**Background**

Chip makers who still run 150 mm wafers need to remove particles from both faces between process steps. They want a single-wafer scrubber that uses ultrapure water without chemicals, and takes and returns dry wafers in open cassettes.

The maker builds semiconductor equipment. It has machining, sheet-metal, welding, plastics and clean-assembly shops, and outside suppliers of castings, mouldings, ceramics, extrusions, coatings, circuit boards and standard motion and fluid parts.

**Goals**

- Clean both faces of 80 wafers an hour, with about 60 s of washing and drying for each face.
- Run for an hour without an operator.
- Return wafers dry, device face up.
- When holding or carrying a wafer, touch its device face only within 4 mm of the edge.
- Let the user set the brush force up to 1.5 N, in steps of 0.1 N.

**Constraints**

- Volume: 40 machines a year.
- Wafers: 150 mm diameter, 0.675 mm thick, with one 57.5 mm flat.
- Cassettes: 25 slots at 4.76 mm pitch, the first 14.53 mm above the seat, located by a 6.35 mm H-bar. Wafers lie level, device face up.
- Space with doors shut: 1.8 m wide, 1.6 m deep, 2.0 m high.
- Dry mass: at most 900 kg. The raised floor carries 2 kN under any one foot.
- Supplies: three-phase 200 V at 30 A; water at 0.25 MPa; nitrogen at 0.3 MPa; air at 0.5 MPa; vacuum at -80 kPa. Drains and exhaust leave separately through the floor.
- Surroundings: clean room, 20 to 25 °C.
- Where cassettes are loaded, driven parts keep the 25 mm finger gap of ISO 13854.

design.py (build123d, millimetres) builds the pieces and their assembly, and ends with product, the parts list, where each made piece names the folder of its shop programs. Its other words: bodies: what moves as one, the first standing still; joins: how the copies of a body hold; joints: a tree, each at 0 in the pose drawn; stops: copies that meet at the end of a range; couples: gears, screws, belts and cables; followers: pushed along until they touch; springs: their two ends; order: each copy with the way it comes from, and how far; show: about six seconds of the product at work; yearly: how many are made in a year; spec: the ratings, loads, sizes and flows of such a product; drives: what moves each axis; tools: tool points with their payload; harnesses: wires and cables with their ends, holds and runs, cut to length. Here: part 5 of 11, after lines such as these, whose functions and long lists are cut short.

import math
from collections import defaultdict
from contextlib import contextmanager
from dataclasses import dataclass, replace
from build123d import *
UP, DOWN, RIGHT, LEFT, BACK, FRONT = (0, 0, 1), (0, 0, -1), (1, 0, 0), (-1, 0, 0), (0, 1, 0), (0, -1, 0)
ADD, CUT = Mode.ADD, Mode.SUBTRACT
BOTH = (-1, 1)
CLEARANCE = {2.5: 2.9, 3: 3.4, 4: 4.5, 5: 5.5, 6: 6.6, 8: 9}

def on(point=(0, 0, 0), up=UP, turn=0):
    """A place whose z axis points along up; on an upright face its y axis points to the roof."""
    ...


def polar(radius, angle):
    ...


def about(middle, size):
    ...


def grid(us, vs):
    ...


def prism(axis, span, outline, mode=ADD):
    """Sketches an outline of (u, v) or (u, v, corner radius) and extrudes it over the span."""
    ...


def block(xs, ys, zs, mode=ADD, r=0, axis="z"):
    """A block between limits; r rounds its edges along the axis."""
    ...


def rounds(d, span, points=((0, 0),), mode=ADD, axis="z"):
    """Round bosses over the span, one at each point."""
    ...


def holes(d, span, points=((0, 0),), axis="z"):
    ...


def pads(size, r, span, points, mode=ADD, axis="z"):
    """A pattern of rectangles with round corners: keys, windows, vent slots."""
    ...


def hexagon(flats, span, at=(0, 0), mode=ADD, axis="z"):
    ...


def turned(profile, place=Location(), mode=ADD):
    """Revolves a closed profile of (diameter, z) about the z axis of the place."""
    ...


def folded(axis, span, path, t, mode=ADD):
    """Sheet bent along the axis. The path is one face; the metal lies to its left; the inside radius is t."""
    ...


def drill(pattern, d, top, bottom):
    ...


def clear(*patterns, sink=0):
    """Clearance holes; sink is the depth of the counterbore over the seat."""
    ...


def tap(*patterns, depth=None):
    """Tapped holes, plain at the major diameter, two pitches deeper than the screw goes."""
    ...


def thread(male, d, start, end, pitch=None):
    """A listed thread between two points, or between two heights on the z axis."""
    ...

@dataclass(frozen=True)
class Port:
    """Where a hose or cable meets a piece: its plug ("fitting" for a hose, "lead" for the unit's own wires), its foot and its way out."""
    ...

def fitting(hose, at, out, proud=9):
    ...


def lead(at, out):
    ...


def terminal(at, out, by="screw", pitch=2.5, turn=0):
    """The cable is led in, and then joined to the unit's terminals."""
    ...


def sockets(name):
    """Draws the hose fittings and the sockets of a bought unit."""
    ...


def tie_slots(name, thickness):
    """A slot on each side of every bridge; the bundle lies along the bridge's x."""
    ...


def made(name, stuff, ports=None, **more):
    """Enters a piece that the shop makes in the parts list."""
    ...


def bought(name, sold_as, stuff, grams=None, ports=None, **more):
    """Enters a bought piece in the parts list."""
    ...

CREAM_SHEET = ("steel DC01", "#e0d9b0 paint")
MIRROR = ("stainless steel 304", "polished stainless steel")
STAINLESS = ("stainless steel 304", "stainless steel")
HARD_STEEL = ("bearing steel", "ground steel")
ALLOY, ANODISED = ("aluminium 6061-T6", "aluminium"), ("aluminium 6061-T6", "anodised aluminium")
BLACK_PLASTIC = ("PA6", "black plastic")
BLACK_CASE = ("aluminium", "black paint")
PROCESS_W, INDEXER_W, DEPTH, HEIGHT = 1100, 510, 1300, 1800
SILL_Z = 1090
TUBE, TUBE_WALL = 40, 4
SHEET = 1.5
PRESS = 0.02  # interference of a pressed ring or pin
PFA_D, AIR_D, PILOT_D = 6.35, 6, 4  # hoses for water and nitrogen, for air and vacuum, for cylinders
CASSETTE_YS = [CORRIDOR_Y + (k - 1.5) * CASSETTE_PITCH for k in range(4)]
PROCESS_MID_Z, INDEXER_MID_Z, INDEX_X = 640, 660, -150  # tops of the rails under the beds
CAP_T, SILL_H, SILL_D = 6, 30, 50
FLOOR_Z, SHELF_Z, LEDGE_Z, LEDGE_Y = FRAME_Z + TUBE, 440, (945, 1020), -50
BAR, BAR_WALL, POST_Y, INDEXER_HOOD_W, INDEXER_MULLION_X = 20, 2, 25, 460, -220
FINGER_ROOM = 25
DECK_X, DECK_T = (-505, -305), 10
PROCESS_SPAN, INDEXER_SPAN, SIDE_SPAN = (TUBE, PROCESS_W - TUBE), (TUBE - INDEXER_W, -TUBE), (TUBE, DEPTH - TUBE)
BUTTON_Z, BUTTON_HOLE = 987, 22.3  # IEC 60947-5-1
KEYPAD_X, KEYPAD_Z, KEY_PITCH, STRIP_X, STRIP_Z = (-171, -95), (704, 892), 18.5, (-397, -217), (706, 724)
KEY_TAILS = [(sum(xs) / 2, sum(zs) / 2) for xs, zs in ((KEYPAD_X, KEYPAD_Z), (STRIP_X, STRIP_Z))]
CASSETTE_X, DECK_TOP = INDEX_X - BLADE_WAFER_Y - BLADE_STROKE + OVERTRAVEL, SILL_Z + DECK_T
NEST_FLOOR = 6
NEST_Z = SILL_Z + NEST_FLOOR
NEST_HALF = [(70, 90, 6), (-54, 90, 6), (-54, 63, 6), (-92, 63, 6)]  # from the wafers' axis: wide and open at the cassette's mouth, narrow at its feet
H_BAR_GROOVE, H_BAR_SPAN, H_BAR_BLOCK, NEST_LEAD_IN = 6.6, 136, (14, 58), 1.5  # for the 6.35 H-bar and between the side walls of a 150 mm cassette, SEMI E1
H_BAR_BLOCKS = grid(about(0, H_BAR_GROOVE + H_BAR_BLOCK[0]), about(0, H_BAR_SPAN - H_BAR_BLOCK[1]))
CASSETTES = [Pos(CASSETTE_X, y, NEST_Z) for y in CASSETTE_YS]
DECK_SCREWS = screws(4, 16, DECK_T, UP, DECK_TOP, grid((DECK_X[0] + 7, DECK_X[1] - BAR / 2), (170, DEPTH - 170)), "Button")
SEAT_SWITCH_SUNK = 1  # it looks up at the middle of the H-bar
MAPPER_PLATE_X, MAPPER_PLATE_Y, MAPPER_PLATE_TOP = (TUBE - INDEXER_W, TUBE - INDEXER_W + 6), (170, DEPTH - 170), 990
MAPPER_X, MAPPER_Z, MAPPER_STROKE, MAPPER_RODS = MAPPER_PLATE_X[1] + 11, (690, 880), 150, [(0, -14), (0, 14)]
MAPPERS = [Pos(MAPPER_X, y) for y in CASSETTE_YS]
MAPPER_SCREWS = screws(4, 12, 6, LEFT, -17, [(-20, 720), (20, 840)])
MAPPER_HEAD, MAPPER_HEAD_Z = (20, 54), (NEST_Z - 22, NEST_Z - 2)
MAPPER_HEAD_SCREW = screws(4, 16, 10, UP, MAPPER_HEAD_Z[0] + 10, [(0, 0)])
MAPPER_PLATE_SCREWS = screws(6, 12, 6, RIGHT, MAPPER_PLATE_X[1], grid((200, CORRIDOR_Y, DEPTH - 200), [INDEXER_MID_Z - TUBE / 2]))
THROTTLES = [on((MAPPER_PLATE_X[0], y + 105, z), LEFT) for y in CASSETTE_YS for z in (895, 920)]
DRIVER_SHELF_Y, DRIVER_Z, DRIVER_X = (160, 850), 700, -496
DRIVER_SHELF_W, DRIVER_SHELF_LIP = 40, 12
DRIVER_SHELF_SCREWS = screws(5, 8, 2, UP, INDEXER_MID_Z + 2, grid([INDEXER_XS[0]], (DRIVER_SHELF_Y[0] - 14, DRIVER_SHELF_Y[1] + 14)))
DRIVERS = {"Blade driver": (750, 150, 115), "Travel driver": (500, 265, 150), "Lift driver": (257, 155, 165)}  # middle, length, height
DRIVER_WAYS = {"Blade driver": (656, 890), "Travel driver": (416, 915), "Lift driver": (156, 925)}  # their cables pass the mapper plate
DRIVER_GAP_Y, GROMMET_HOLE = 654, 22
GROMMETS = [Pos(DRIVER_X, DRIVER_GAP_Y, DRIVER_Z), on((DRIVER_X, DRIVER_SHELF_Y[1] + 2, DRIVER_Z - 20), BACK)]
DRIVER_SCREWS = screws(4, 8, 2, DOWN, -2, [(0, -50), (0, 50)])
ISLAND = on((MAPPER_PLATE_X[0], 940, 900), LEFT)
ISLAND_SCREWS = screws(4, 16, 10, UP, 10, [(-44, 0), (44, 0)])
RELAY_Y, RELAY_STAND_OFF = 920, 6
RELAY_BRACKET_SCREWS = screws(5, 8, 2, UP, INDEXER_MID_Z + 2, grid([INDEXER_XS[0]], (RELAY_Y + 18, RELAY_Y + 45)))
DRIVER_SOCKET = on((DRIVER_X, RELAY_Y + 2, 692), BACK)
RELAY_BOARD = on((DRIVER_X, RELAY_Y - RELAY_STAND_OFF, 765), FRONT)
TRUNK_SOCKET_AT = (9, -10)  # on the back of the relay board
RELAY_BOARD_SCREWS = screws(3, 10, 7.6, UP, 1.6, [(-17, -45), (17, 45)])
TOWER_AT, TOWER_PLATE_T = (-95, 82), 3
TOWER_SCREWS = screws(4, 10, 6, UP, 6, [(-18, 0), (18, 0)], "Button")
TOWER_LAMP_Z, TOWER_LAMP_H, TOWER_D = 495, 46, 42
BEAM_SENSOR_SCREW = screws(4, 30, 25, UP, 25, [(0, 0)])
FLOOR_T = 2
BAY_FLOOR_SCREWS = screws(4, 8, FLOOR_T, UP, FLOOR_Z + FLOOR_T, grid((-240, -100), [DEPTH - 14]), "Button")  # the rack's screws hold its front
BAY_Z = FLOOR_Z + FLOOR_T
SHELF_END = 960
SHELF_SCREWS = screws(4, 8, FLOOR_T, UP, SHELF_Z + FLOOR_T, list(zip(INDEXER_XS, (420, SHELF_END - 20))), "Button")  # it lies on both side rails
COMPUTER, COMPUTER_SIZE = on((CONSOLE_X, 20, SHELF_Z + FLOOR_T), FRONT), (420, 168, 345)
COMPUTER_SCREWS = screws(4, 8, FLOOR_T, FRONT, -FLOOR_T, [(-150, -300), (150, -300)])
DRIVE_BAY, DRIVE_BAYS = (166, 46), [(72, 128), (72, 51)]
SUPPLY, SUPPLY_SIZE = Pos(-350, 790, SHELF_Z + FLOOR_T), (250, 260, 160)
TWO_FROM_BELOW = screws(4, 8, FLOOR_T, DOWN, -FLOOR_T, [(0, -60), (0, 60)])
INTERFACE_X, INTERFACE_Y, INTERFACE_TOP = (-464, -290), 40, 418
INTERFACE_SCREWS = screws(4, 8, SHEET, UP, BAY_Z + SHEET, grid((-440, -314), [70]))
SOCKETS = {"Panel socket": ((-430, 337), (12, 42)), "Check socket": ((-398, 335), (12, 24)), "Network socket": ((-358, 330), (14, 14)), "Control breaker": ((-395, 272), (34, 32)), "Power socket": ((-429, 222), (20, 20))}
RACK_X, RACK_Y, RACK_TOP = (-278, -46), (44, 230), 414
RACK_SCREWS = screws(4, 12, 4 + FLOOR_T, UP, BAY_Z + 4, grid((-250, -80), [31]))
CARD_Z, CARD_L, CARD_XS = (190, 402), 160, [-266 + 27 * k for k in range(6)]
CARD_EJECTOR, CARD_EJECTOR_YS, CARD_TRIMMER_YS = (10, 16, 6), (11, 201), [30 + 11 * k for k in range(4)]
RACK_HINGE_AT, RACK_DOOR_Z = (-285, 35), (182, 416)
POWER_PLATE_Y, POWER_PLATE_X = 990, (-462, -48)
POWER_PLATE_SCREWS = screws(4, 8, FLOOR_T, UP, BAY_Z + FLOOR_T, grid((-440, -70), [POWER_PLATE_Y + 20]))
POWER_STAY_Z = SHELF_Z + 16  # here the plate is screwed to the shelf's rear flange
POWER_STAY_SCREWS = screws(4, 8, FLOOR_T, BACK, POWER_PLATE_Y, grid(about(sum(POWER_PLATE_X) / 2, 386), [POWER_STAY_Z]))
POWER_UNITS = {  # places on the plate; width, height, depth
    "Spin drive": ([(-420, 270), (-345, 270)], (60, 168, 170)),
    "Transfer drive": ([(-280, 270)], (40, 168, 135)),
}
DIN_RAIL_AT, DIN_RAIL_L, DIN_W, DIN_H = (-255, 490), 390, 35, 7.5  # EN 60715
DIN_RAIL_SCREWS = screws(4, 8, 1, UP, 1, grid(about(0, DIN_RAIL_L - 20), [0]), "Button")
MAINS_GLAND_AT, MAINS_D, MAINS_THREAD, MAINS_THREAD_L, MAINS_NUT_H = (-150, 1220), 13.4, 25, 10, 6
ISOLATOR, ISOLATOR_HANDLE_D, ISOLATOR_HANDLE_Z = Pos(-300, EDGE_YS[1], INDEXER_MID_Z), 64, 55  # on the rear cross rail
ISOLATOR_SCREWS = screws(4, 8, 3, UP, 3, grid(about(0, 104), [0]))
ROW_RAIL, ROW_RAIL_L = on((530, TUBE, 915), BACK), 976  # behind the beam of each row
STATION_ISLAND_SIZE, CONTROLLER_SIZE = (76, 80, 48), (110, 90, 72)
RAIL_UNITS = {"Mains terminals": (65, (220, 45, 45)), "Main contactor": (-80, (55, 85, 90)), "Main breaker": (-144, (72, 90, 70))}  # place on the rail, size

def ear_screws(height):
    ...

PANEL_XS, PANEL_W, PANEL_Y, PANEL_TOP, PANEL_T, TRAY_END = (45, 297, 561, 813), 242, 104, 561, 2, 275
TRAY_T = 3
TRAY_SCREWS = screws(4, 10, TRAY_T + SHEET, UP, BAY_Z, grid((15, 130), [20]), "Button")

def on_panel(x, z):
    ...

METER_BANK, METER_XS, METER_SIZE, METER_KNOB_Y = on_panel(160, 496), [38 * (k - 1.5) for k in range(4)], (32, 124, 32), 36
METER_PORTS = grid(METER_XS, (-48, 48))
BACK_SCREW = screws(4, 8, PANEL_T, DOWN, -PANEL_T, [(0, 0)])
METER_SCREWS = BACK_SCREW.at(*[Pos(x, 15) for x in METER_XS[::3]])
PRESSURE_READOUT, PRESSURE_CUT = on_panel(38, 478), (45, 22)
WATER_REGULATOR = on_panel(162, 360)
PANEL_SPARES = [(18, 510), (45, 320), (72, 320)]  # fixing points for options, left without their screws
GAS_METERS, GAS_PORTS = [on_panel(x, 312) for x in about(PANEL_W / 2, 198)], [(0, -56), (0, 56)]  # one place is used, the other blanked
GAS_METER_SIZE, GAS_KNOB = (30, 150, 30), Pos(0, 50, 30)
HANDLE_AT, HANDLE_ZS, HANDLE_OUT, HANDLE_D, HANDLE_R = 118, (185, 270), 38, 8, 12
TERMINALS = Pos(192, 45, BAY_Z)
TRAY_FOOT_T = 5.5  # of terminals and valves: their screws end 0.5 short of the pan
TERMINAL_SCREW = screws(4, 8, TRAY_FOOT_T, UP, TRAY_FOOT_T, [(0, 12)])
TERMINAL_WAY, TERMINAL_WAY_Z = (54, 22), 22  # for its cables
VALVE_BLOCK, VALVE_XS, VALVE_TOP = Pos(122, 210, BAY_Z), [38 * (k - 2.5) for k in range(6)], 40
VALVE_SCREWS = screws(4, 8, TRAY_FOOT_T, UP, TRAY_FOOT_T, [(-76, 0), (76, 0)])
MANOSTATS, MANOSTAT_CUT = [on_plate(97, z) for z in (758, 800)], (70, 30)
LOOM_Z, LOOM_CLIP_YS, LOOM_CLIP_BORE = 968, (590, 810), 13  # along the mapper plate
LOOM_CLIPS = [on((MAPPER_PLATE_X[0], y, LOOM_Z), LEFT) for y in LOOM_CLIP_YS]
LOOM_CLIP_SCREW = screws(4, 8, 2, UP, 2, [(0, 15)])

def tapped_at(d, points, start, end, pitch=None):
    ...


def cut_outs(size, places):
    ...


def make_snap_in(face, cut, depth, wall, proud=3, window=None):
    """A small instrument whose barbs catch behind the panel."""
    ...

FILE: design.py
KEYPAD, KEY_STRIP = "self-adhesive membrane keypad, 21 keys", "self-adhesive membrane key strip, 7 keys"
bought("Keypad", KEYPAD, ("PC", "#dcdcd6 plastic"))
KEYS_X, CURSOR_Z = sum(KEYPAD_X) / 2, 754


def keypad_keys(span, mode):
    pads((16, 16), 1.5, span, grid([KEYS_X + KEY_PITCH * k for k in (-1, 0, 1)], [869.5 - KEY_PITCH * k for k in range(4)]) + [(KEYS_X, CURSOR_Z)], mode)
    pads((2 * KEY_PITCH + 16, 15), 1.5, span, [(KEYS_X, 795.5)], mode)
    pads((18, 4), 1.5, span, [(KEYS_X + 26 * k, 712) for k in (-1, 0, 1)], mode)
    for k in range(4):
        prism("z", span, [(KEYS_X + u, CURSOR_Z + v) for u, v in (polar(25, 90 * k), polar(17, 90 * k + 35), polar(17, 90 * k - 35))], mode)


def make_keypad(top):
    """The overlay, or the switch layer whose keys stand through it."""
    with BuildPart() as layer:
        block(KEYPAD_X, KEYPAD_Z, (0.4, 0.9) if top else (0, 0.4), r=2)
        keypad_keys((0.4, 1.5), CUT if top else ADD)
    return layer.part


bought("Keypad keys", KEYPAD, ("PC", "#3d4150 plastic"), ports={"cable": lead((*KEY_TAILS[0], 0), DOWN)})


@bought("Key strip", KEY_STRIP, ("PC", "#dcdcd6 plastic"), ports={"cable": lead((*KEY_TAILS[1], 0), DOWN)})
def make_key_strip():
    with BuildPart() as strip:
        block(STRIP_X, STRIP_Z, (0, 0.9), r=2)
        pads((17, 5), 2, (0.9, 1.5), [(STRIP_X[0] + 14 + 25.3 * k, STRIP_Z[0] + 7) for k in range(7)])
    return strip.part


# ---- Cassette deck and mappers


SEAT_SWITCHES = grid([CASSETTE_X], CASSETTE_YS)


@made("Cassette deck", ("PVC", "#f2f0e6 plastic"), threads=tapped_at(8, SEAT_SWITCHES, NEST_Z, SILL_Z, 1))
def make_cassette_deck():
    """Four cassette seats, cut in one set-up. Four blocks take the H-bar between them and stand between the side walls; a cassette that is turned round does not enter its nest."""
    through = (SILL_Z, DECK_TOP)
    with BuildPart() as locator:
        Box(*H_BAR_BLOCK, DECK_TOP - NEST_Z, align=(Align.CENTER, Align.CENTER, Align.MIN))
        chamfer(locator.edges().group_by(Axis.Z)[-1], NEST_LEAD_IN)
    with BuildPart() as deck:
        block(DECK_X, (SILL_D + 1, DEPTH - SILL_D - 1), through, r=3)
        for y in CASSETTE_YS:
            prism("z", (NEST_Z, DECK_TOP), [(CASSETTE_X + u, y + s * v, r) for s in BOTH for u, v, r in NEST_HALF[::s]], CUT)
        with Locations(*[seat * Pos(*p) for seat in CASSETTES for p in H_BAR_BLOCKS]):
            add(locator.part)
        pads([side + 2 * FINGER_ROOM for side in MAPPER_HEAD], 4, through, grid([MAPPER_X], CASSETTE_YS), CUT)
        holes(8, through, SEAT_SWITCHES)
        clear(DECK_SCREWS)
    return deck.part


@bought("Cassette sensor", "convergent reflective light sensor M8 x 1, range 0 to 6 mm, 24 V, with its lock nut", STAINLESS, 10, {"cable": lead((0, 0, -36), DOWN)},
        threads=[thread(True, 8, -NEST_FLOOR, -SEAT_SWITCH_SUNK, 1)])
def make_cassette_sensor():
    with BuildPart() as sensor:
        turned([(0, -36), (4, -36), (4, -30), (8, -30), (8, -SEAT_SWITCH_SUNK), (0, -SEAT_SWITCH_SUNK)])
        hexagon(13, (-NEST_FLOOR - 3, -NEST_FLOOR))
    return sensor.part


@made("Mapper plate", ALLOY)
def make_mapper_plate():
    with BuildPart() as plate:
        block(MAPPER_PLATE_X, MAPPER_PLATE_Y, (INDEXER_MID_Z - TUBE + 2, MAPPER_PLATE_TOP))
        pads((62, 90), 4, MAPPER_PLATE_X, grid(CASSETTE_YS[:3], [897]), CUT, "x")
        pads((70, 140), 6, MAPPER_PLATE_X, grid([y + 150 for y in CASSETTE_YS[:3]], [780]), CUT, "x")
        holes(5, MAPPER_PLATE_X, [(t.position.Y, t.position.Z) for t in THROTTLES], "x")
        clear(MAPPER_PLATE_SCREWS, MAPPER_SCREWS.at(*MAPPERS))
        pads((24, 50), 6, MAPPER_PLATE_X, DRIVER_WAYS.values(), CUT, "x")
        holes(CLEARANCE[4], MAPPER_PLATE_X, grid([y + 42 for y in CASSETTE_YS], (872, 888, 904)), "x")  # spare
        tap(ISLAND_SCREWS.at(ISLAND), LOOM_CLIP_SCREW.at(*LOOM_CLIPS))
        tie_slots("Mapper plate", MAPPER_PLATE_X[1] - MAPPER_PLATE_X[0])
    return plate.part


MAPPER_CYLINDER = "twin-rod air cylinder, bore 16, stroke 150, long rods with end plate, position transmitter 4 to 20 mA, 0.1 mm, with home output"
MAPPER_PORTS = {"out": fitting(PILOT_D, (3, 29, MAPPER_Z[0] + 10), BACK), "in": fitting(PILOT_D, (3, 29, MAPPER_Z[1] - 25), BACK), "switches": lead((-8, 0, MAPPER_Z[1]), UP)}


@bought("Mapper cylinder", MAPPER_CYLINDER, ALLOY, 480, MAPPER_PORTS, threads=MAPPER_SCREWS.threads(7))
def make_mapper_cylinder():
    with BuildPart() as body:
        block((-11, 11), (-29, 29), MAPPER_Z, r=2)
        block((11, 17), (-4, 4), (MAPPER_Z[0] + 5, MAPPER_Z[1]))  # the transmitter gives the height, and so the slot, of each wafer that the sensor sees
        holes(10.1, (MAPPER_Z[0] + 8, MAPPER_Z[1]), MAPPER_RODS)
        tap(MAPPER_SCREWS, depth=7)
        sockets("Mapper cylinder")
    return body.part


@bought("Mapper rods", MAPPER_CYLINDER, HARD_STEEL, 500, threads=MAPPER_HEAD_SCREW.threads(8))
def make_mapper_rods():
    with BuildPart() as rods:
        rounds(10, (MAPPER_Z[0] + 8, MAPPER_HEAD_Z[0]), MAPPER_RODS)
        block((-9, 9), (-20.5, 26), (MAPPER_HEAD_Z[0] - 8, MAPPER_HEAD_Z[0]), r=3)
        tap(MAPPER_HEAD_SCREW, depth=8)
    return rods.part


@bought("Mapping sensor", "reflective wafer mapping sensor 24 V", ("aluminium", "aluminium"), 40, {"cable": lead((0, -24, MAPPER_HEAD_Z[0]), DOWN)})
def make_mapping_sensor():
    with BuildPart() as sensor:
        block(*[about(0, side) for side in MAPPER_HEAD], MAPPER_HEAD_Z, r=3)
        block((9, 10), (-20, 20), (MAPPER_HEAD_Z[1] - 10, MAPPER_HEAD_Z[1] - 4), CUT)
        clear(MAPPER_HEAD_SCREW, sink=10)
    return sensor.part


@bought("Throttle", "one-way flow control elbow M5 for 4 tube, with barb", ("brass", "nickel"), 9,
        {"valve": fitting(PILOT_D, (17, 0, 8), RIGHT, 0), "cylinder": fitting(PILOT_D, (0, 0, -12), DOWN, 0)}, threads=[thread(True, 5, 0, -5)])
def make_throttle():
    with BuildPart() as valve:
        turned([(0, -12), (3, -12), (3, -5), (5, -5), (5, 0), (10, 0), (10, 14), (4, 14), (4, 18), (7, 18), (7, 22), (0, 22)])
        rounds(8, (0, 17), [(0, 8)], axis="x")
        holes(4, (8, 17), [(0, 8)], "x")
    return valve.part


@bought("Loom clip", "nylon P-clip 13", ("PA6", "#c9ccd0 plastic"), 2)
def make_loom_clip():
    middle = LOOM_CLIP_BORE / 2 + 1.5
    with BuildPart() as clip:
        rounds(2 * middle, (-5, 5), [(0, middle)], axis="x")
        block((-5, 5), (0, 20), (0, LOOM_CLIP_SCREW.grip))
        holes(LOOM_CLIP_BORE, (-5, 5), [(0, middle)], "x")
        clear(LOOM_CLIP_SCREW)
    return clip.part


VALVE_ISLAND = "valve island, four 5/2 and two double-solenoid 3/2 valves 24 V 0.5 W, with vacuum switch on the blade's port"
ISLAND_PORTS = {f"{way} {k}": fitting(PILOT_D, (42 - 12 * k, -22, z), FRONT) for k in range(1, 5) for way, z in (("out", 16), ("in", 27))} | {
    "blade": fitting(PILOT_D, (-24, -20, 5), FRONT), "air": fitting(AIR_D, (-50, 11, 5), LEFT), "vacuum": fitting(AIR_D, (-50, -11, 5), LEFT)}
ISLAND_LEADS = {name: lead((30 - 12 * k, 56, 28), BACK) for k, name in enumerate([*(f"coil {n}" for n in range(1, 7)), "vacuum switch"])} | {
    f"coil {7 + k}": lead((-18 - 12 * k, -56, 28), FRONT) for k in range(2)}  # 7 and 8 switch valves 5 and 6 back


@bought("Valve island", VALVE_ISLAND, ("aluminium", "#e3e3e0 paint"), 280, ISLAND_PORTS | ISLAND_LEADS)
def make_valve_island():
    xs = [12 * k - 30 for k in range(6)]
    with BuildPart() as island:
        block((-50, 50), (-20, 20), (0, 10))
        pads((11, 44), 1, (10, 34), grid(xs, [0]))
        pads((11, 34), 1, (12, 36), grid(xs, [39]) + grid(xs[:2], [-39]))  # coils; the two vacuum valves have a second one
        pads((10, 42), 1, (4, 34), [(-42, 35)])  # vacuum switch
        rounds(4, (34, 35), grid(xs, [16]) + grid(xs[:2], [-16]))  # hand overrides
        sockets("Valve island")
        clear(ISLAND_SCREWS)
    return island.part


@made("Driver shelf", STAINLESS)
def make_driver_shelf():
    """A channel on two legs."""
    (front, back), (left, right), low, top = DRIVER_SHELF_Y, about(DRIVER_X, DRIVER_SHELF_W + 4), INDEXER_MID_Z, DRIVER_Z - 2
    with BuildPart() as shelf:
        folded("x", about(DRIVER_X, DRIVER_SHELF_W), [(front - 26, low), (front, low), (front, top), (back, top), (back, low), (back + 26, low)], 2)
        folded("y", (front + 8, back - 8), [(left, top - DRIVER_SHELF_LIP), (left, top), (right, top), (right, top - DRIVER_SHELF_LIP)], 2)
        panel_holes(GROMMET_HOLE, GROMMETS)
        clear(DRIVER_SHELF_SCREWS, DRIVER_SCREWS.at(*[Pos(DRIVER_X, y, DRIVER_Z) for y, *_ in DRIVERS.values()]))
    return shelf.part


@bought("Grommet", "cable grommet, bore 16, for a hole of 22 in 2 sheet", ("rubber EPDM", "black rubber"))
def make_grommet():
    with BuildPart() as grommet:
        turned([(16, -4), (24, -4), (27, -2), (GROMMET_HOLE, -2), (GROMMET_HOLE, 0), (27, 0), (24, 2), (16, 2)])
    return grommet.part


def make_driver(name):
    _, length, height = DRIVERS[name]
    face, top = (-21, -19), (height - 2, height)
    with BuildPart() as driver:
        block((-21, 21), about(0, length), (0, height))
        if name == "Lift driver":  # two bands of vents across its face, and one in its top
            pads((3, 16), 0, face, grid(range(-63, 64, 7), (27, 46, height - 37, height - 18)), CUT, "x")
            pads((12, 3), 0, top, grid([-11], range(-63, 64, 7)), CUT)
        else:  # two columns of vents, and two rotary switches sunk in its top
            pads((30, 3), 0, face, grid(about(0, length - 54), range(20, 100 if name == "Blade driver" else 85, 7)), CUT, "x")
            switches = grid([-11], (-20, 0) if name == "Blade driver" else (95, 115))
            holes(13, top, switches)
            rounds(7, top, switches)
            pads((1, 7), 0, (height - 1, height), switches, CUT)
        rounds(5, (-22.2, -21), grid(about(0, length - 16), [10]), axis="x")  # cover screws
        block((-2, 14), about(0, 130), (height, height + 8))
        pads((14, 1.5), 0, (height + 8, height + 13), grid([6], range(-64, 65, 8)))  # terminal barriers
        rounds(5, (height + 8, height + 10), grid([6], range(-60, 61, 8)))  # terminal screws
        if name == "Travel driver":
            fan = on((-21, -50, 45), LEFT)
            turned([(20, -2), (42, -2), (42, 0), (20, 0)], fan, CUT)
            with Locations(*[fan * Pos(0, 0, -1) * Rot(0, 0, 45 * k) for k in range(4)]):
                Box(44, 2, 2)
        tap(DRIVER_SCREWS, depth=8)
    return driver.part


def driver_ports(name):
    """The cables end in its terminal strip. The servo runs on the mains, the steppers on 24 V."""
    ports = ("motor", "encoder", "control", "mains") if name == "Travel driver" else ("motor", "supply", "control")
    return {port: terminal((6, y, DRIVERS[name][2] + 13), UP, pitch=5 if port == "mains" else 2.5) for port, y in zip(ports, (-56, -44, -32, 56))}


for _name, _sold_as, _grams in (("Blade driver", "stepper driver 24 V DC, 1.3 A peak, with encoder input and safe torque off", 900), ("Travel driver", "servo driver 200 V, 200 W, with fan", 1900),
                                ("Lift driver", "stepper driver 24 V DC, 2 A peak, with encoder input, brake output and safe torque off", 1300)):
    bought(_name, _sold_as, BLACK_CASE, _grams, driver_ports(_name), threads=DRIVER_SCREWS.threads(8))


@made("Relay bracket", STAINLESS)
def make_relay_bracket():
    with BuildPart() as bracket:
        folded("x", about(DRIVER_X, 44), [(RELAY_Y, 820), (RELAY_Y, INDEXER_MID_Z), (RELAY_Y + 60, INDEXER_MID_Z)], 2)
        cut_outs((22, 22), [DRIVER_SOCKET])
        cut_outs((18, 86), [RELAY_BOARD * Pos(TRUNK_SOCKET_AT[0], -5, -RELAY_STAND_OFF)])
        clear(RELAY_BRACKET_SCREWS)
        tap(RELAY_BOARD_SCREWS.at(RELAY_BOARD))
    return bracket.part


RELAY_SOCKETS = {f"J{k + 1}": Port("JST XH 10", (*p, 1.6), UP, turn=90) for k, p in enumerate(grid((-16, -6), (15, -19)))} | {
    "J5": Port("JST XH 15", (0, 38, 1.6), UP), "J6": Port("D-sub 37", (*TRUNK_SOCKET_AT, 0), DOWN, turn=90, proud=12), "J7": Port("JST XH 4", (TRUNK_SOCKET_AT[0], 31, 0), DOWN)}
RELAY_NETS = {f"J{k}": f"+24V 0V CASSETTE{k} +24V 0V DOWN{k} HEIGHT{k} +24V 0V MAP{k}".split() for k in range(1, 5)} | {
    "J5": [*(net for k in range(1, 7) for net in ("+24V", f"COIL{k}")), "+24V", "0V", "HELD"], "J7": "+24V COIL7 +24V COIL8".split()}
RELAY_NETS["J6"] = [*dict.fromkeys(net for nets in RELAY_NETS.values() for net in nets), "+24V", "0V", "0V"]


@made("Relay board", ("FR4", "green plastic"), RELAY_SOCKETS)
def make_relay_board():
    with BuildPart() as board:
        block((-22, 22), (-50, 50), (0, 1.6))
        drill(RELAY_BOARD_SCREWS, 3.2, 0, -1.6)
    return board.part


@bought("Driver socket", "round panel socket M17, 4 poles, 250 V 14 A, snap-in", ("brass", "nickel"), 25, {"plug": Port("M17 4", (0, 0, 3), UP), "cable": lead((0, 0, -14), DOWN)})
def make_driver_socket():
    with BuildPart() as socket:
        add(make_snap_in((28, 28), (22, 22), 14, 2))
        sockets("Driver socket")
    return socket.part


bought("Board spacer", "nylon spacer 3.2 x 6 x 6", ("PA6", "white plastic"))


@made("Tower plate", STAINLESS)
def make_tower_plate():
    x, y = TOWER_AT
    with BuildPart() as plate:
        block(about(x, 52), (POST_Y + 4, y + 26), (SILL_Z, SILL_Z + TOWER_PLATE_T), r=5)
        holes(12, (SILL_Z, SILL_Z + TOWER_PLATE_T), [TOWER_AT])
        tap(TOWER_SCREWS.at(Pos(x, y, SILL_Z + TOWER_PLATE_T)))
    return plate.part


SIGNAL_TOWER = "signal tower 42, three lamps, 24 V 3 W, on a pole of 425"


@bought("Tower pole", SIGNAL_TOWER, ("aluminium", "#d9d5c4 paint"), 330, {"cable": terminal((0, 0, 0), DOWN, "solder", 1.4)})
def make_tower_pole():
    top = TOWER_LAMP_Z + 3 * TOWER_LAMP_H
    with BuildPart() as pole:
        turned([(0, 0), (48, 0), (48, 6), (24, 6), (24, 18), (18, 18), (18, 425), (TOWER_D, 428), (TOWER_D, TOWER_LAMP_Z), (30, TOWER_LAMP_Z), (30, top), (TOWER_D, top), (TOWER_D - 4, top + 6), (0, top + 6)])
        for k in (1, 2, 3):
            rounds(TOWER_D, (TOWER_LAMP_Z + k * TOWER_LAMP_H - 6, TOWER_LAMP_Z + k * TOWER_LAMP_H))
        clear(TOWER_SCREWS)
    return pole.part


TOWER_LAMPS = {"Tower green lamp": "#15803d plastic", "Tower amber lamp": "#d9731a plastic", "Tower red lamp": "#c0281e plastic"}
for _name, _finish in TOWER_LAMPS.items():
    bought(_name, SIGNAL_TOWER, ("PC", _finish))


@bought("Beam sensor", "through-beam guard sensor 24 V", BLACK_PLASTIC, ports={"cable": terminal((0, -17, 13), FRONT)})
def make_beam_sensor():
    with BuildPart() as sensor:
        block((-9, 9), (-17, 17), (0, BEAM_SENSOR_SCREW.grip), r=2)
        clear(BEAM_SENSOR_SCREW)
    return sensor.part

# ---- Control bay of the indexer


@made("Bay floor", CREAM_SHEET)
def make_bay_floor():
    with BuildPart() as floor:
        block((INDEXER_SPAN[0] + 2, INDEXER_SPAN[1] - 2), (4, DEPTH - 4), (FLOOR_Z, BAY_Z))
        holes(MAINS_THREAD + 0.5, (FLOOR_Z, BAY_Z), [MAINS_GLAND_AT])
        tie_slots("Bay floor", FLOOR_T)
        clear(BAY_FLOOR_SCREWS, RACK_SCREWS)
        tap(INTERFACE_SCREWS, POWER_PLATE_SCREWS)
    return floor.part


bought("Gland nut", "cable gland lock nut M25 x 1.5", ("brass", "nickel"), 15, threads=[thread(False, MAINS_THREAD, 0, MAINS_NUT_H, 1.5)])


@bought("Mains gland", "cable gland M25 x 1.5 for 11 to 17", ("PA6", "#c9ccd0 plastic"), 18, threads=[thread(True, MAINS_THREAD, 0, -MAINS_THREAD_L, 1.5)])
def make_mains_gland():
    with BuildPart() as gland:
        turned([(0, -MAINS_THREAD_L), (MAINS_THREAD, -MAINS_THREAD_L), (MAINS_THREAD, 24), (20, 29), (0, 29)])
        for span in ((0, 5), (11, 22)):
            hexagon(29, span)
        holes(MAINS_D + 0.2, (-MAINS_THREAD_L, 29))
    return gland.part


@made("Computer shelf", ("steel DC01", "black paint"))
def make_computer_shelf():
    """Its rear flange holds the power plate upright."""
    back = POWER_PLATE_Y - FLOOR_T
    with BuildPart() as shelf:
        block((8 - INDEXER_W, -8), (TUBE + 2, SHELF_END), (SHELF_Z, SHELF_Z + FLOOR_T))
        block((INDEXER_SPAN[0] + 2, INDEXER_SPAN[1] - 2), (15, SHELF_END), (SHELF_Z, SHELF_Z + FLOOR_T))
        folded("x", POWER_PLATE_X, [(SHELF_END, SHELF_Z), (back, SHELF_Z), (back, POWER_STAY_Z + 10)], FLOOR_T)
        pads((120, 60), 10, (SHELF_Z, SHELF_Z + FLOOR_T), [(-380, 500), (-150, 500)], CUT)  # cables
        tie_slots("Computer shelf", FLOOR_T)
        clear(SHELF_SCREWS, COMPUTER_SCREWS.at(COMPUTER), TWO_FROM_BELOW.at(SUPPLY))
        tap(POWER_STAY_SCREWS)
    return shelf.part


FACTORY_COMPUTER = "industrial computer 420 x 345 x 168, 200 V 150 W"
COMPUTER_PORTS = {name: Port(by, (x, y, -COMPUTER_SIZE[2]), DOWN) for name, by, x, y in (
    ("mains", "Mini-Fit 2x2", -170, 90), ("network", "D-sub 9", -110, 90), ("rack", "D-sub 25", 0, 100), ("screen", "D-sub 9", 110, 130), ("keys", "D-sub 25", 110, 90))}


@bought("Computer", FACTORY_COMPUTER, ("steel", "#d6d4cb paint"), 20000, COMPUTER_PORTS, threads=COMPUTER_SCREWS.threads(8))
def make_computer():
    width, height, depth = COMPUTER_SIZE
    with BuildPart() as case:
        block(about(0, width), (0, height), (-depth, 0))
        block(about(0, width), (0, 22), (-8, 0), CUT)
        for xs, ys in (((-42, -40), (0, height)), ((-115, width / 2), (88, 90)), ((172, 174), (0, height))):  # seams of the front flaps
            block(xs, ys, (-2, 0), CUT)
        prism("z", (-2, 0), [(-210, 112), (-150, 108, 60), (-115, 88), (-115, 90), (-150, 110, 60), (-210, 114)], CUT)
        pads(DRIVE_BAY, 2, (-3, 0), DRIVE_BAYS, CUT)
        add(make_computer_window(), mode=CUT)
        pads((16, 12), 1, (-8, -5), [(-93, 10), (174, 10)])
        rounds(14, (-8, -2), [(-175, 11)])
        pads((2, 10), 0, (-2, 0), grid((-192, -175), [37]), CUT)  # lamp slits
        pads((1.5, 22), 0, (-10, -8), grid((-160, -119, -41), [11]), CUT)  # seams of the plinth
        pads((40, 4), 1.5, (-width / 2, 2 - width / 2), grid((55, 110), range(-250, -80, 9)), CUT, "x")
        tap(COMPUTER_SCREWS, depth=8)
        sockets("Computer")
    return case.part


@bought("Computer window", FACTORY_COMPUTER, ("PC", "#101214 plastic"))
def make_computer_window():
    """One moulding for both drive bays."""
    (x, upper), (_, lower) = DRIVE_BAYS
    with BuildPart() as window:
        pads(DRIVE_BAY, 2, (-5, -1), DRIVE_BAYS)
        block(about(x, 120), (lower, upper), (-5, -3))
    return window.part


SUPPLY_PORTS = {"mains": Port("Mini-Fit 2x2", (-60, -SUPPLY_SIZE[1] / 2, 70), FRONT)} | {
    name: Port(by, (x, -SUPPLY_SIZE[1] / 2, 70), FRONT) for name, by, x in (("rack", "pluggable 5.08 2", 0), ("drivers", "pluggable 5.08 4", 60))} | {
    name: Port("pluggable 5.08 2", (SUPPLY_SIZE[0] / 2, 30 * k - 110, 90), RIGHT) for k, name in enumerate(("generator 1", "generator 2", "front", "rear"))}


@bought("Power supply", "power supply unit 200 V to 24 V, 1000 W, six fused outlets: 2 x 10 A, 4 x 4 A", ("steel", "#cfccc2 paint"), 6500, SUPPLY_PORTS, threads=TWO_FROM_BELOW.threads(8))
def make_power_supply():
    width, length, height = SUPPLY_SIZE
    with BuildPart() as case:
        block(about(0, width), about(0, length), (0, height))
        pads((3, 24), 1, (-width / 2, 2 - width / 2), grid(range(-100, 101, 7), [85]), CUT, "x")
        tap(TWO_FROM_BELOW, depth=8)
        sockets("Power supply")
        for outlet in [port for name, port in SUPPLY_PORTS.items() if name != "mains"]:
            turned([(0, 0), (15, 0), (15, 3), (12, 3), (12, 10), (0, 10)], outlet.foot * Pos(0, 40))  # its fuse holder
    return case.part


@made("Interface panel", CREAM_SHEET)
def make_interface_panel():
    y = INTERFACE_Y
    with BuildPart() as panel:
        folded("x", INTERFACE_X, [(y + 120, INTERFACE_TOP), (y, INTERFACE_TOP), (y, BAY_Z), (y + 60, BAY_Z)], SHEET)
        pads((3.5, 16), 1.5, (y, y + SHEET), grid(range(INTERFACE_X[0] + 14, INTERFACE_X[1] - 18, 7), [INTERFACE_TOP - 18]), CUT, "y")
        for (x, z), size in SOCKETS.values():
            cut_outs(size, [on((x, y, z), FRONT)])
        clear(INTERFACE_SCREWS)
    return panel.part


for _name, _sold_as, _finish in (("Panel socket", "D-sub 25 socket with cap", "#a8322c plastic"), ("Check socket", "D-sub 9 socket with cap", "#a8322c plastic"), ("Network socket", "network socket", "nickel"),
                                 ("Control breaker", "rocker circuit protector 250 V 10 A with earth terminal", "black plastic"), ("Power socket", "three-pin socket 200 V", "nickel")):
    bought(_name, _sold_as + ", snap-in", ("PA6", _finish), ports={"cable": terminal((0, 0, -25), DOWN, "solder", 1.4, 90), "line": terminal((0, -4, -25), DOWN, pitch=5), "load": terminal((0, 8, -25), DOWN, pitch=3.8)})
RACK_ROWS = {
    370: ("D-sub 15", ["station 1", "station 2", "station 3", "station 4", "reverser", "transfer"]),
    310: ("D-sub 25", ["indexer", "computer", "canopy", "process ledge", "indexer ledge", "Panel socket"]),
    255: ("D-sub 9", [*DRIVERS, "servos", "contactor", "Check socket"]),
    215: ("pluggable 5.08 2", ["supply"]),
}
RACK_PORTS = {name: Port(RELAY_SOCKETS["J6"].by if name == "indexer" else by, (RACK_X[0] + 26 + 36 * k, RACK_Y[1], z), BACK, turn=90)
              for z, (by, names) in RACK_ROWS.items() for k, name in enumerate(names)}


@bought("Card rack", "card rack with backplane, eight slots", ("aluminium", "#3a3c30 paint"), 2600, RACK_PORTS)
def make_card_rack():
    (left, right), (front, back), (low, top) = RACK_X, RACK_Y, CARD_Z
    with BuildPart() as rack:
        block(RACK_X, RACK_Y, (BAY_Z, RACK_TOP))
        block(RACK_X, (front - 18, front), (BAY_Z, BAY_Z + 4))
        block((left + 2, right - 2), (front, front + CARD_L - 8), (low + 2, top - 2), CUT)
        block((left + 2, right - 2), (front + 2, back), (BAY_Z + 4, low - 6), CUT)
        for width, length in ((1.9, CARD_L - 8), (1.6 - 2 * PRESS, CARD_L)):  # guides, edge connectors
            pads((width, top - low), 0, (front, front + length), grid(CARD_XS, [sum(CARD_Z) / 2]), CUT, "y")
        clear(RACK_SCREWS)
        sockets("Card rack")
    return rack.part


@made("Interface card", ("FR4", "green plastic"))
def make_card():
    with BuildPart() as card:
        block((0, CARD_L), (0, CARD_Z[1] - CARD_Z[0]), (0, 1.6))
    return card.part


@bought("Safety card", "safety relay card 160 x 212, two channels, force-guided contacts, 24 V 3 W", ("FR4", "green plastic"), 260)
@bought("Processor card", "motion processor card 160 x 212 with a mezzanine board of four 12-bit inputs 4 to 20 mA, 24 V 8 W", ("FR4", "green plastic"), 260)
def make_processor_card():
    with BuildPart() as card:
        add(make_card())
        pads(CARD_EJECTOR[:2], 1, (1.6, 1.6 + CARD_EJECTOR[2]), grid([CARD_EJECTOR[0] / 2], CARD_EJECTOR_YS))
        rounds(7, (1.6, 13), grid((6, 100), (26, 128)))
        block((0, 106), (8, 134), (13, 14.6))
        pads((5, 9.5), 0, (14.6, 23), grid([3.5], [y - 14 for y in CARD_TRIMMER_YS]))
    return card.part


@made("Card door", CREAM_SHEET)
def make_card_door():
    (x, y), right = RACK_HINGE_AT, RACK_X[1]
    with BuildPart() as door:
        folded("z", RACK_DOOR_Z, [(x + 4, y - 3), (right, y - 3), (right, y + 8)], 1)
        pads((3, 22), 1, (y - 3, y - 2), grid(range(x + 30, right - 20, 7), [RACK_DOOR_Z[1] - 35]), CUT, "y")
        holes(12, (y - 3, y - 2), [(right - 25, 310)], "y")
    return door.part


PIANO_HINGE = "steel friction piano hinge 220 long, weldable"
bought("Card hinge leaf", PIANO_HINGE, CREAM_SHEET)
bought("Card hinge flap", PIANO_HINGE, CREAM_SHEET)


def make_card_hinge(flap):
    (x, y), (low, top) = RACK_HINGE_AT, about(sum(RACK_DOOR_Z) / 2, 220)
    with BuildPart() as leaf:
        if flap:
            rounds(4, (low + 20, top - 20), [(x, y)])
            block((x, x + 18), (y - 2, y - 1), (low + 20, top - 20))
            holes(1.9, (low, top), [(x, y)])
        else:
            rounds(1.8, (low, top), [(x, y)])
            block((x - 20, x - 3), (INTERFACE_Y - 1, INTERFACE_Y), (low, top))
            for span in ((low, low + 20), (top - 19.8, top)):
                rounds(4, span, [(x, y)])
                block((x - 4, x - 1), (y, INTERFACE_Y), span)
    return leaf.part


def on_power_plate(x, z):
    return on((x, POWER_PLATE_Y, z), BACK)


@made("Power plate", ("galvanised steel DX51D", "zinc steel"))
def make_power_plate():
    y = POWER_PLATE_Y - FLOOR_T
    with BuildPart() as plate:
        folded("x", POWER_PLATE_X, [(y + 20, 605), (y, 605), (y, BAY_Z), (y + 40, BAY_Z)], FLOOR_T)
        clear(POWER_PLATE_SCREWS, POWER_STAY_SCREWS)
        for points, size in POWER_UNITS.values():
            tap(ear_screws(size[1]).at(*[on_power_plate(*p) for p in points]))
        tap(DIN_RAIL_SCREWS.at(on_power_plate(*DIN_RAIL_AT)))
    return plate.part


def drive_ports(name, axes):
    """Mains and motors low on its face, bus and encoders high."""
    depth, xs = POWER_UNITS[name][1][2], about(0, 26 * (axes - 1))[:axes]
    places = [("mains", "pluggable 5.08 4", 0, -66), ("bus", "Micro-Fit 2x4", 0, 50), ("bus on", "Micro-Fit 2x4", 0, 70)]
    places += [(f"{port} {k}", by, x, y) for k, x in enumerate(xs, 1) for port, by, y in (("power", "Mini-Fit 2x2", -30), ("encoder", "Micro-Fit 2x4", 10))]
    return {port: Port(by, (x, y, depth), UP) for port, by, x, y in places}


def make_power_unit(name):
    width, height, depth = POWER_UNITS[name][1]
    with BuildPart() as unit:
        block(about(0, width), about(0, height), (0, depth))
        pads((height, 4), 0, (width / 2 - 10, width / 2), grid([0], range(12, depth - 40, 7)), CUT, "x")  # heat sink
        block((-12, 12), about(0, height + 24), (0, 3))
        clear(ear_screws(height))
        sockets(name)
    return unit.part


@bought("Top-hat rail", f"DIN rail 35 x 7.5, {DIN_RAIL_L} long", ("steel", "zinc steel"))
@bought("Row rail", f"DIN rail 35 x 7.5, {ROW_RAIL_L} long", ("steel", "zinc steel"))
def make_top_hat_rail(length, pattern):
    half = [(13.5, 0), (13.5, DIN_H - 1), (DIN_W / 2, DIN_H - 1), (DIN_W / 2, DIN_H), (12.5, DIN_H), (12.5, 1)]
    with BuildPart() as rail:
        prism("x", about(0, length), half + [(-y, z) for y, z in half[::-1]])
        clear(pattern)
    return rail.part


def rail_foot(width):
    """Two catches snap behind the rail's lips."""
    half = [(DIN_W / 2 + 0.1, DIN_H), (DIN_W / 2 + 0.1, DIN_H - 1), (DIN_W / 2 - 0.6, DIN_H - 1), (DIN_W / 2 + 1, 3)]
    prism("x", about(0, width), half + [(-y, z) for y, z in half[::-1]], CUT)


@bought("Main isolator", "enclosed main and emergency-off switch, three poles, 40 A, with earth terminal and padlockable rotary handle", ("PC", "#c0281e plastic"), 380,
        {way: terminal((x, -42, 0), DOWN, pitch=8) for way, x in (("line", 22), ("load", -22))})
def make_main_isolator():
    """The plant's cable ends here. Its handle stands out through the rear cover."""
    face, axis = TUBE / 2 + 8, [(0, ISOLATOR_HANDLE_Z)]
    with BuildPart() as switch:
        block((-45, 45), (-58, TUBE / 2 - 2), (0, 2 * ISOLATOR_HANDLE_Z), r=4)
        block((-60, 60), (-12, 12), (0, ISOLATOR_SCREWS.grip), r=3)
        rounds(ISOLATOR_HANDLE_D, (0, face), axis, axis="y")
        block((-7, 7), (face, face + 22), about(ISOLATOR_HANDLE_Z, 58), r=4, axis="y")
        holes(8, (-7, 7), [(face + 10, ISOLATOR_HANDLE_Z + 18)], "x")  # for a padlock
        clear(ISOLATOR_SCREWS)
    return switch.part


def make_rail_unit(name):
    width, height, depth = RAIL_UNITS[name][1]
    with BuildPart() as unit:
        block(about(0, width), about(0, height), (3, depth - 8))
        block(about(0, width - 12), about(0, height / 2), (3, depth))
        rail_foot(width)
    return unit.part


def clamps(name, upper, lower):
    """Groups of screw terminals, evenly spaced along the upper and the lower face."""
    width, height, _ = RAIL_UNITS[name][1]
    return {port: Port("ferrule", (width * ((k + 0.5) / len(ports) - 0.5), s * height / 2, 30), (0, s, 0), proud=0) for s, ports in zip(BOTH, (lower, upper)) for k, port in enumerate(ports)}


DARK_CASE = ("PC", "#3b3e42 plastic")
bought("Spin drive", "two-axis servo amplifier 200 V, 2 x 400 W", DARK_CASE, 1500, drive_ports("Spin drive", 2))
bought("Transfer drive", "servo amplifier 200 V 200 W", DARK_CASE, 800, drive_ports("Transfer drive", 1))
bought("Main breaker", "earth leakage breaker for DIN rail, three poles, 200 V 30 A", DARK_CASE, 520, clamps("Main breaker", ["line"], ["load", "control"]))
bought("Main contactor", "contactor for DIN rail, three poles, 32 A, coil 24 V", DARK_CASE, 450, clamps("Main contactor", ["load", "coil"], ["line"]))
bought("Mains terminals", "fused terminal strip for DIN rail, 20 ways, 600 V 40 A, with earth terminals", DARK_CASE, 450,
       clamps("Mains terminals", ["earth", "drivers", "filters", "switched", "breaker"][::-1], ["inlet", "Transfer drive 1", "Spin drive 2", "Spin drive 1"])
       | {"control earth": Port("ferrule", (-105, -RAIL_UNITS["Mains terminals"][1][1] / 2, 30), FRONT, proud=0)})

CONTROLLER_PORTS = {f"motor {k}": Port("Micro-Fit 2x5", (26 * k - 65, -CONTROLLER_SIZE[1] / 2, 62), FRONT) for k in range(1, 5)} | {
    name: Port(by, (x, -CONTROLLER_SIZE[1] / 2, 42), FRONT) for name, by, x in (("link", "Micro-Fit 2x8", -38), ("panel", "Micro-Fit 2x8", -4), ("supply", "pluggable 5.08 2", 24), ("supply on", "pluggable 5.08 2", 44))} | {
    f"input {k}": Port("JST XH 4", (*p, CONTROLLER_SIZE[2]), UP) for k, p in enumerate(grid((40, -40), (32, 16, 0, -16, -32)), 1)} | {
    f"guard {k}": Port("JST XH 4", (0, y, CONTROLLER_SIZE[2]), UP) for k, y in enumerate((32, 16, 0, -16), 1)} | {
    "valves": Port("Micro-Fit 2x6", (CONTROLLER_SIZE[0] / 2, 0, 25), RIGHT), "motor 5": Port("Micro-Fit 2x5", (CONTROLLER_SIZE[0] / 2, -25, 56), RIGHT)}


@bought("Axis controller", "stepper controller for DIN rail, five axes to 2 A, ten inputs, valve outputs, four guard sockets in series with the stop loop, spare ones bridged, safe torque off, 24 V", DARK_CASE, 420, CONTROLLER_PORTS)
def make_axis_controller():
    width, height, depth = CONTROLLER_SIZE
    with BuildPart() as unit:
        block(about(0, width), about(0, height), (3, depth))
        pads((3, 60), 1, (depth - 2, depth), grid((-24, -18, -12, 12, 18, 24), [0]), CUT)  # vents
        rail_foot(width)
        sockets("Axis controller")
    return unit.part


STATION_VALVES = ("cup", "grip", "chuck", "release", "shutter")
STATION_ISLAND_PORTS = {f"{valve} {way}": fitting(PILOT_D, (11 * k - 16.5, y, STATION_ISLAND_SIZE[2]), UP, 6) for k, valve in enumerate(STATION_VALVES) for way, y in (("out", 6), ("in", 26))} | {
    name: fitting(d, (x, -STATION_ISLAND_SIZE[1] / 2, 36), FRONT) for name, d, x in (("air", AIR_D, -24), ("air on", AIR_D, -6), ("gauge", PILOT_D, 12), ("vacuum", AIR_D, 30))} | {
    "coils": Port("Micro-Fit 2x6", (-STATION_ISLAND_SIZE[0] / 2, 0, 25), LEFT)}


@bought("Station island", "valve island for DIN rail, supply block, four 5/2 valves and one vacuum valve 24 V 0.5 W, spare ports plugged", ("aluminium", "#e3e3e0 paint"), 450, STATION_ISLAND_PORTS)
def make_station_island():
    width, height, depth = STATION_ISLAND_SIZE
    with BuildPart() as island:
        block(about(0, width), about(0, height), (3, depth))
        pads((0.8, height), 0, (depth - 4, depth), grid(range(-33, 34, 11), [0]), CUT)  # between the valves
        rail_foot(width)
        sockets("Station island")
    return island.part


# ---- Fluid cabinet


@made("Fluid tray", STAINLESS)
def make_fluid_tray():
    low = BAY_Z - TRAY_T
    with BuildPart() as tray:
        folded("x", (0, PANEL_W), [(6, low), (TRAY_END, low), (TRAY_END, low + 20)], TRAY_T)
        clear(TRAY_SCREWS)
        tap(TERMINAL_SCREW.at(TERMINALS), VALVE_SCREWS.at(VALVE_BLOCK))
    return tray.part


def panel_holes(d, places, offsets=((0, 0),)):
    with Locations(*[place * Pos(*p) for place in places for p in offsets]):
        Cylinder(d / 2, 10, mode=CUT)


@made("Fluid panel", MIRROR)
def make_fluid_panel():
    with BuildPart() as panel:
        folded("x", (0, PANEL_W), [(PANEL_Y + 16, PANEL_TOP), (PANEL_Y, PANEL_TOP), (PANEL_Y, BAY_Z), (PANEL_Y + 30, BAY_Z)], PANEL_T)
        panel_holes(11, [METER_BANK], METER_PORTS)
        panel_holes(8, GAS_METERS, GAS_PORTS)
        panel_holes(BUTTON_HOLE, [WATER_REGULATOR])
        cut_outs(PRESSURE_CUT, [PRESSURE_READOUT])
        cut_outs(TERMINAL_WAY, [on_panel(TERMINALS.position.X, BAY_Z + TERMINAL_WAY_Z)])
        panel_holes(8, [METER_BANK], [(0, -14)])
        panel_holes(CLEARANCE[4], [on_panel(*p) for p in PANEL_SPARES])
        clear(METER_SCREWS.at(METER_BANK), BACK_SCREW.at(*GAS_METERS))
    return panel.part


@made("Panel handle", STAINLESS)
def make_panel_handle():
    low, top = HANDLE_ZS
    with BuildPart() as handle:
        with BuildLine(Plane.YZ):
            FilletPolyline((0, low), (-HANDLE_OUT, low), (-HANDLE_OUT, top), (0, top), radius=HANDLE_R)
        with BuildSketch(Plane.XZ):
            with Locations((0, low)):
                Circle(HANDLE_D / 2)
        sweep()
    return handle.part


WATER_METERS = "bank of four PFA flowmeters 0.1 to 4 l/min with needle valves and flow switches"
GAS_METER = "nitrogen flowmeter 5 to 50 l/min with needle valve"
METERED = ("jet", "sonic", "rinse 1", "rinse 2")
WATER_METER_PORTS = {f"{use} {way}": fitting(PFA_D, (*p, -16), DOWN, 0) for (use, way), p in zip(grid(METERED, ("in", "out")), METER_PORTS)} | {"switches": lead((0, -14, 0), DOWN)}


def meter_body(x, width, height, depth):
    """A variable-area flowmeter's body with its window and corner screws."""
    block(about(x, width), about(0, height), (0, depth), r=2)
    block(about(x, 14), about(-8, height - 50), (depth - 14, depth), CUT)
    rounds(4, (depth, depth + 1), grid(about(x, width - 8), about(0, height - 9)))


def meter_tube(x, height, depth):
    rounds(12, about(-8, height - 50), [(x, depth - 7)], axis="y")
    pads((6, 0.5), 0, (depth - 1.4, depth), [(x, 9 * k - 8) for k in range(-3, 4)], CUT)  # scale ticks


def meter_stems(y, top, mode):
    """Four stems on a common bar inside the bank."""
    block(METER_XS[::3], about(y, 3), (1, 3), mode)
    rounds(4, (1, top), grid(METER_XS, [y]), mode)


def needle_knob(d, place):
    turned([(0, 0), (d / 2, 0), (d / 2, 11), (d, 12), (d, 21), (d - 2, 22), (0, 22)], place)


@bought("Water meters", WATER_METERS, ("PVC", "#eceef4 plastic"), ports=WATER_METER_PORTS, threads=METER_SCREWS.threads(8))
def make_water_meters():
    width, height, depth = METER_SIZE
    with BuildPart() as bank:
        block(METER_XS[::3], about(0, height - 20), (0, 4))
        for x in METER_XS:
            meter_body(x, *METER_SIZE)
            needle_knob(19, Pos(x, METER_KNOB_Y, depth))
        pads((width, 10), 0, (depth, depth + 3), grid(METER_XS, [-14]))  # flow switches
        rounds(10, (-16, 0), METER_PORTS)
        holes(4, (-16, -4), METER_PORTS)
        meter_stems(-8, depth - 12, CUT)
        tap(METER_SCREWS, depth=8)
    return bank.part


@bought("Water meter tubes", WATER_METERS, ("PC", "#8e1f24 plastic"))
def make_water_meter_tubes():
    _, height, depth = METER_SIZE
    with BuildPart() as tubes:
        meter_stems(-8, depth - 12, ADD)
        for x in METER_XS:
            meter_tube(x, height, depth)
    return tubes.part


@bought("Gas meter", GAS_METER, ALLOY, ports={way: fitting(PFA_D, (*p, -16), DOWN, 0) for way, p in zip(("in", "out"), GAS_PORTS)}, threads=BACK_SCREW.threads(8))
def make_gas_meter():
    with BuildPart() as meter:
        meter_body(0, *GAS_METER_SIZE)
        meter_tube(0, *GAS_METER_SIZE[1:])
        rounds(7.5, (-16, 0), GAS_PORTS)
        holes(4, (-16, -4), GAS_PORTS)
        needle_knob(25, GAS_KNOB)
        tap(BACK_SCREW, depth=8)
    return meter.part


@bought("Water regulator", "PTFE pressure regulator for pure water, 0.02 to 0.3 MPa", ("PP", "#eeead6 plastic"),
        ports={way: fitting(PFA_D, (0, y, -30), DOWN, 0) for way, y in (("in", 4), ("out", -4))}, threads=[thread(True, 22, 0, -14, 1)])
def make_water_regulator():
    with BuildPart() as regulator:
        turned([(0, -30), (18, -30), (18, -14), (22, -14), (22, 0), (32, 0), (32, 28), (42, 30), (42, 58), (34, 62), (34, 68), (30, 68), (30, 86), (10, 86), (10, 90), (0, 90)])
        holes(PFA_D, (-30, -18), [(0, -4), (0, 4)])
    return regulator.part


@made("Meter blank", MIRROR)
def make_meter_blank():
    with BuildPart() as blank:
        block((-20, 20), (-78, 78), (0, 1), r=2)
        holes(9, (0, 1), GAS_PORTS)
    return blank.part


def make_push_knob(d, grip):
    with BuildPart() as knob:
        turned([(0, -grip - 6), (7, -grip - 6), (8.8, -grip), (7.8, -grip), (7.8, 0), (d, 0), (d, 6), (d - 4, 9), (0, 9)])
        block((-1, 1), (-6, 6), (-grip - 6, -0.5), CUT)
    return knob.part


bought("Blank latch", "nylon push latch 8, head 18, grip 3", BLACK_PLASTIC)
bought("Plate knob", "nylon push knob 8, head 22, grip 2", BLACK_PLASTIC)
bought("Spare plug", "nylon push cap 8, head 46, grip 2", BLACK_PLASTIC)


def sensing(depth, hose=PILOT_D):
    return {"hose": fitting(hose, (-9, 0, -depth), DOWN, 0), "cable": lead((9, 0, -depth), DOWN)}


bought("Pressure readout", "digital pressure switch 24 V, 50 x 28, snap-in", BLACK_PLASTIC, ports=sensing(40))
bought("Air readout", "digital air pressure switch 24 V, 50 x 28, flat type with side ports, snap-in", BLACK_PLASTIC,
       ports={"hose": fitting(PILOT_D, (PRESSURE_CUT[0] / 2, -5, -12), RIGHT, 0), "cable": lead((PRESSURE_CUT[0] / 2, 3, -12), RIGHT)})
bought("Vacuum switch", "digital vacuum and pressure switch 24 V, 44 x 40, snap-in", ("ABS", "#8b8f92 plastic"), ports=sensing(20))
TERMINAL_BOX = "terminal block, 14 ways, with clear cover"
RELAY_BOX = "leak detector amplifier 24 V with clear cover"


@bought("Manostat", "differential pressure switch for exhaust, 80 x 38, snap-in", BLACK_PLASTIC, ports=sensing(30))
def make_manostat():
    with BuildPart() as switch:
        rounds(90, (-12, 15), [(0, 3)], axis="y")  # edgewise scale
        block((-45, 45), (-19, 19), (-45, 30), CUT)
        add(make_snap_in((80, 38), MANOSTAT_CUT, 30, PANEL_T, 38))
        rounds(7, (40, 51), [(0, -6)])
    return switch.part


@bought("Panel terminals", TERMINAL_BOX, BLACK_PLASTIC, ports={name: terminal((x, 32, TERMINAL_WAY_Z + z), BACK) for name, x, z in (("pressure", -19, -5), ("flow", -13, 5), ("valves", 15, 5), ("station", 7, -5))})
def make_panel_terminals():
    with BuildPart() as terminals:
        block((-31, 31), (-36, 36), (0, TRAY_FOOT_T))
        pads((16, 64), 0, (TRAY_FOOT_T, 34), [(-17, 0), (17, 0)])
        block((-9, 9), (24, 32), (TRAY_FOOT_T, 34))
        pads((16, 2), 0, (34, 44), grid((-17, 17), range(-30, 31, 10)))
        clear(TERMINAL_SCREW)
    return terminals.part


def make_clear_cover(width, length, span):
    with BuildPart() as lid:
        block(about(0, width + 4), about(0, length + 4), span)
        block(about(0, width), about(0, length), (span[0], span[1] - 2), CUT)
    return lid.part
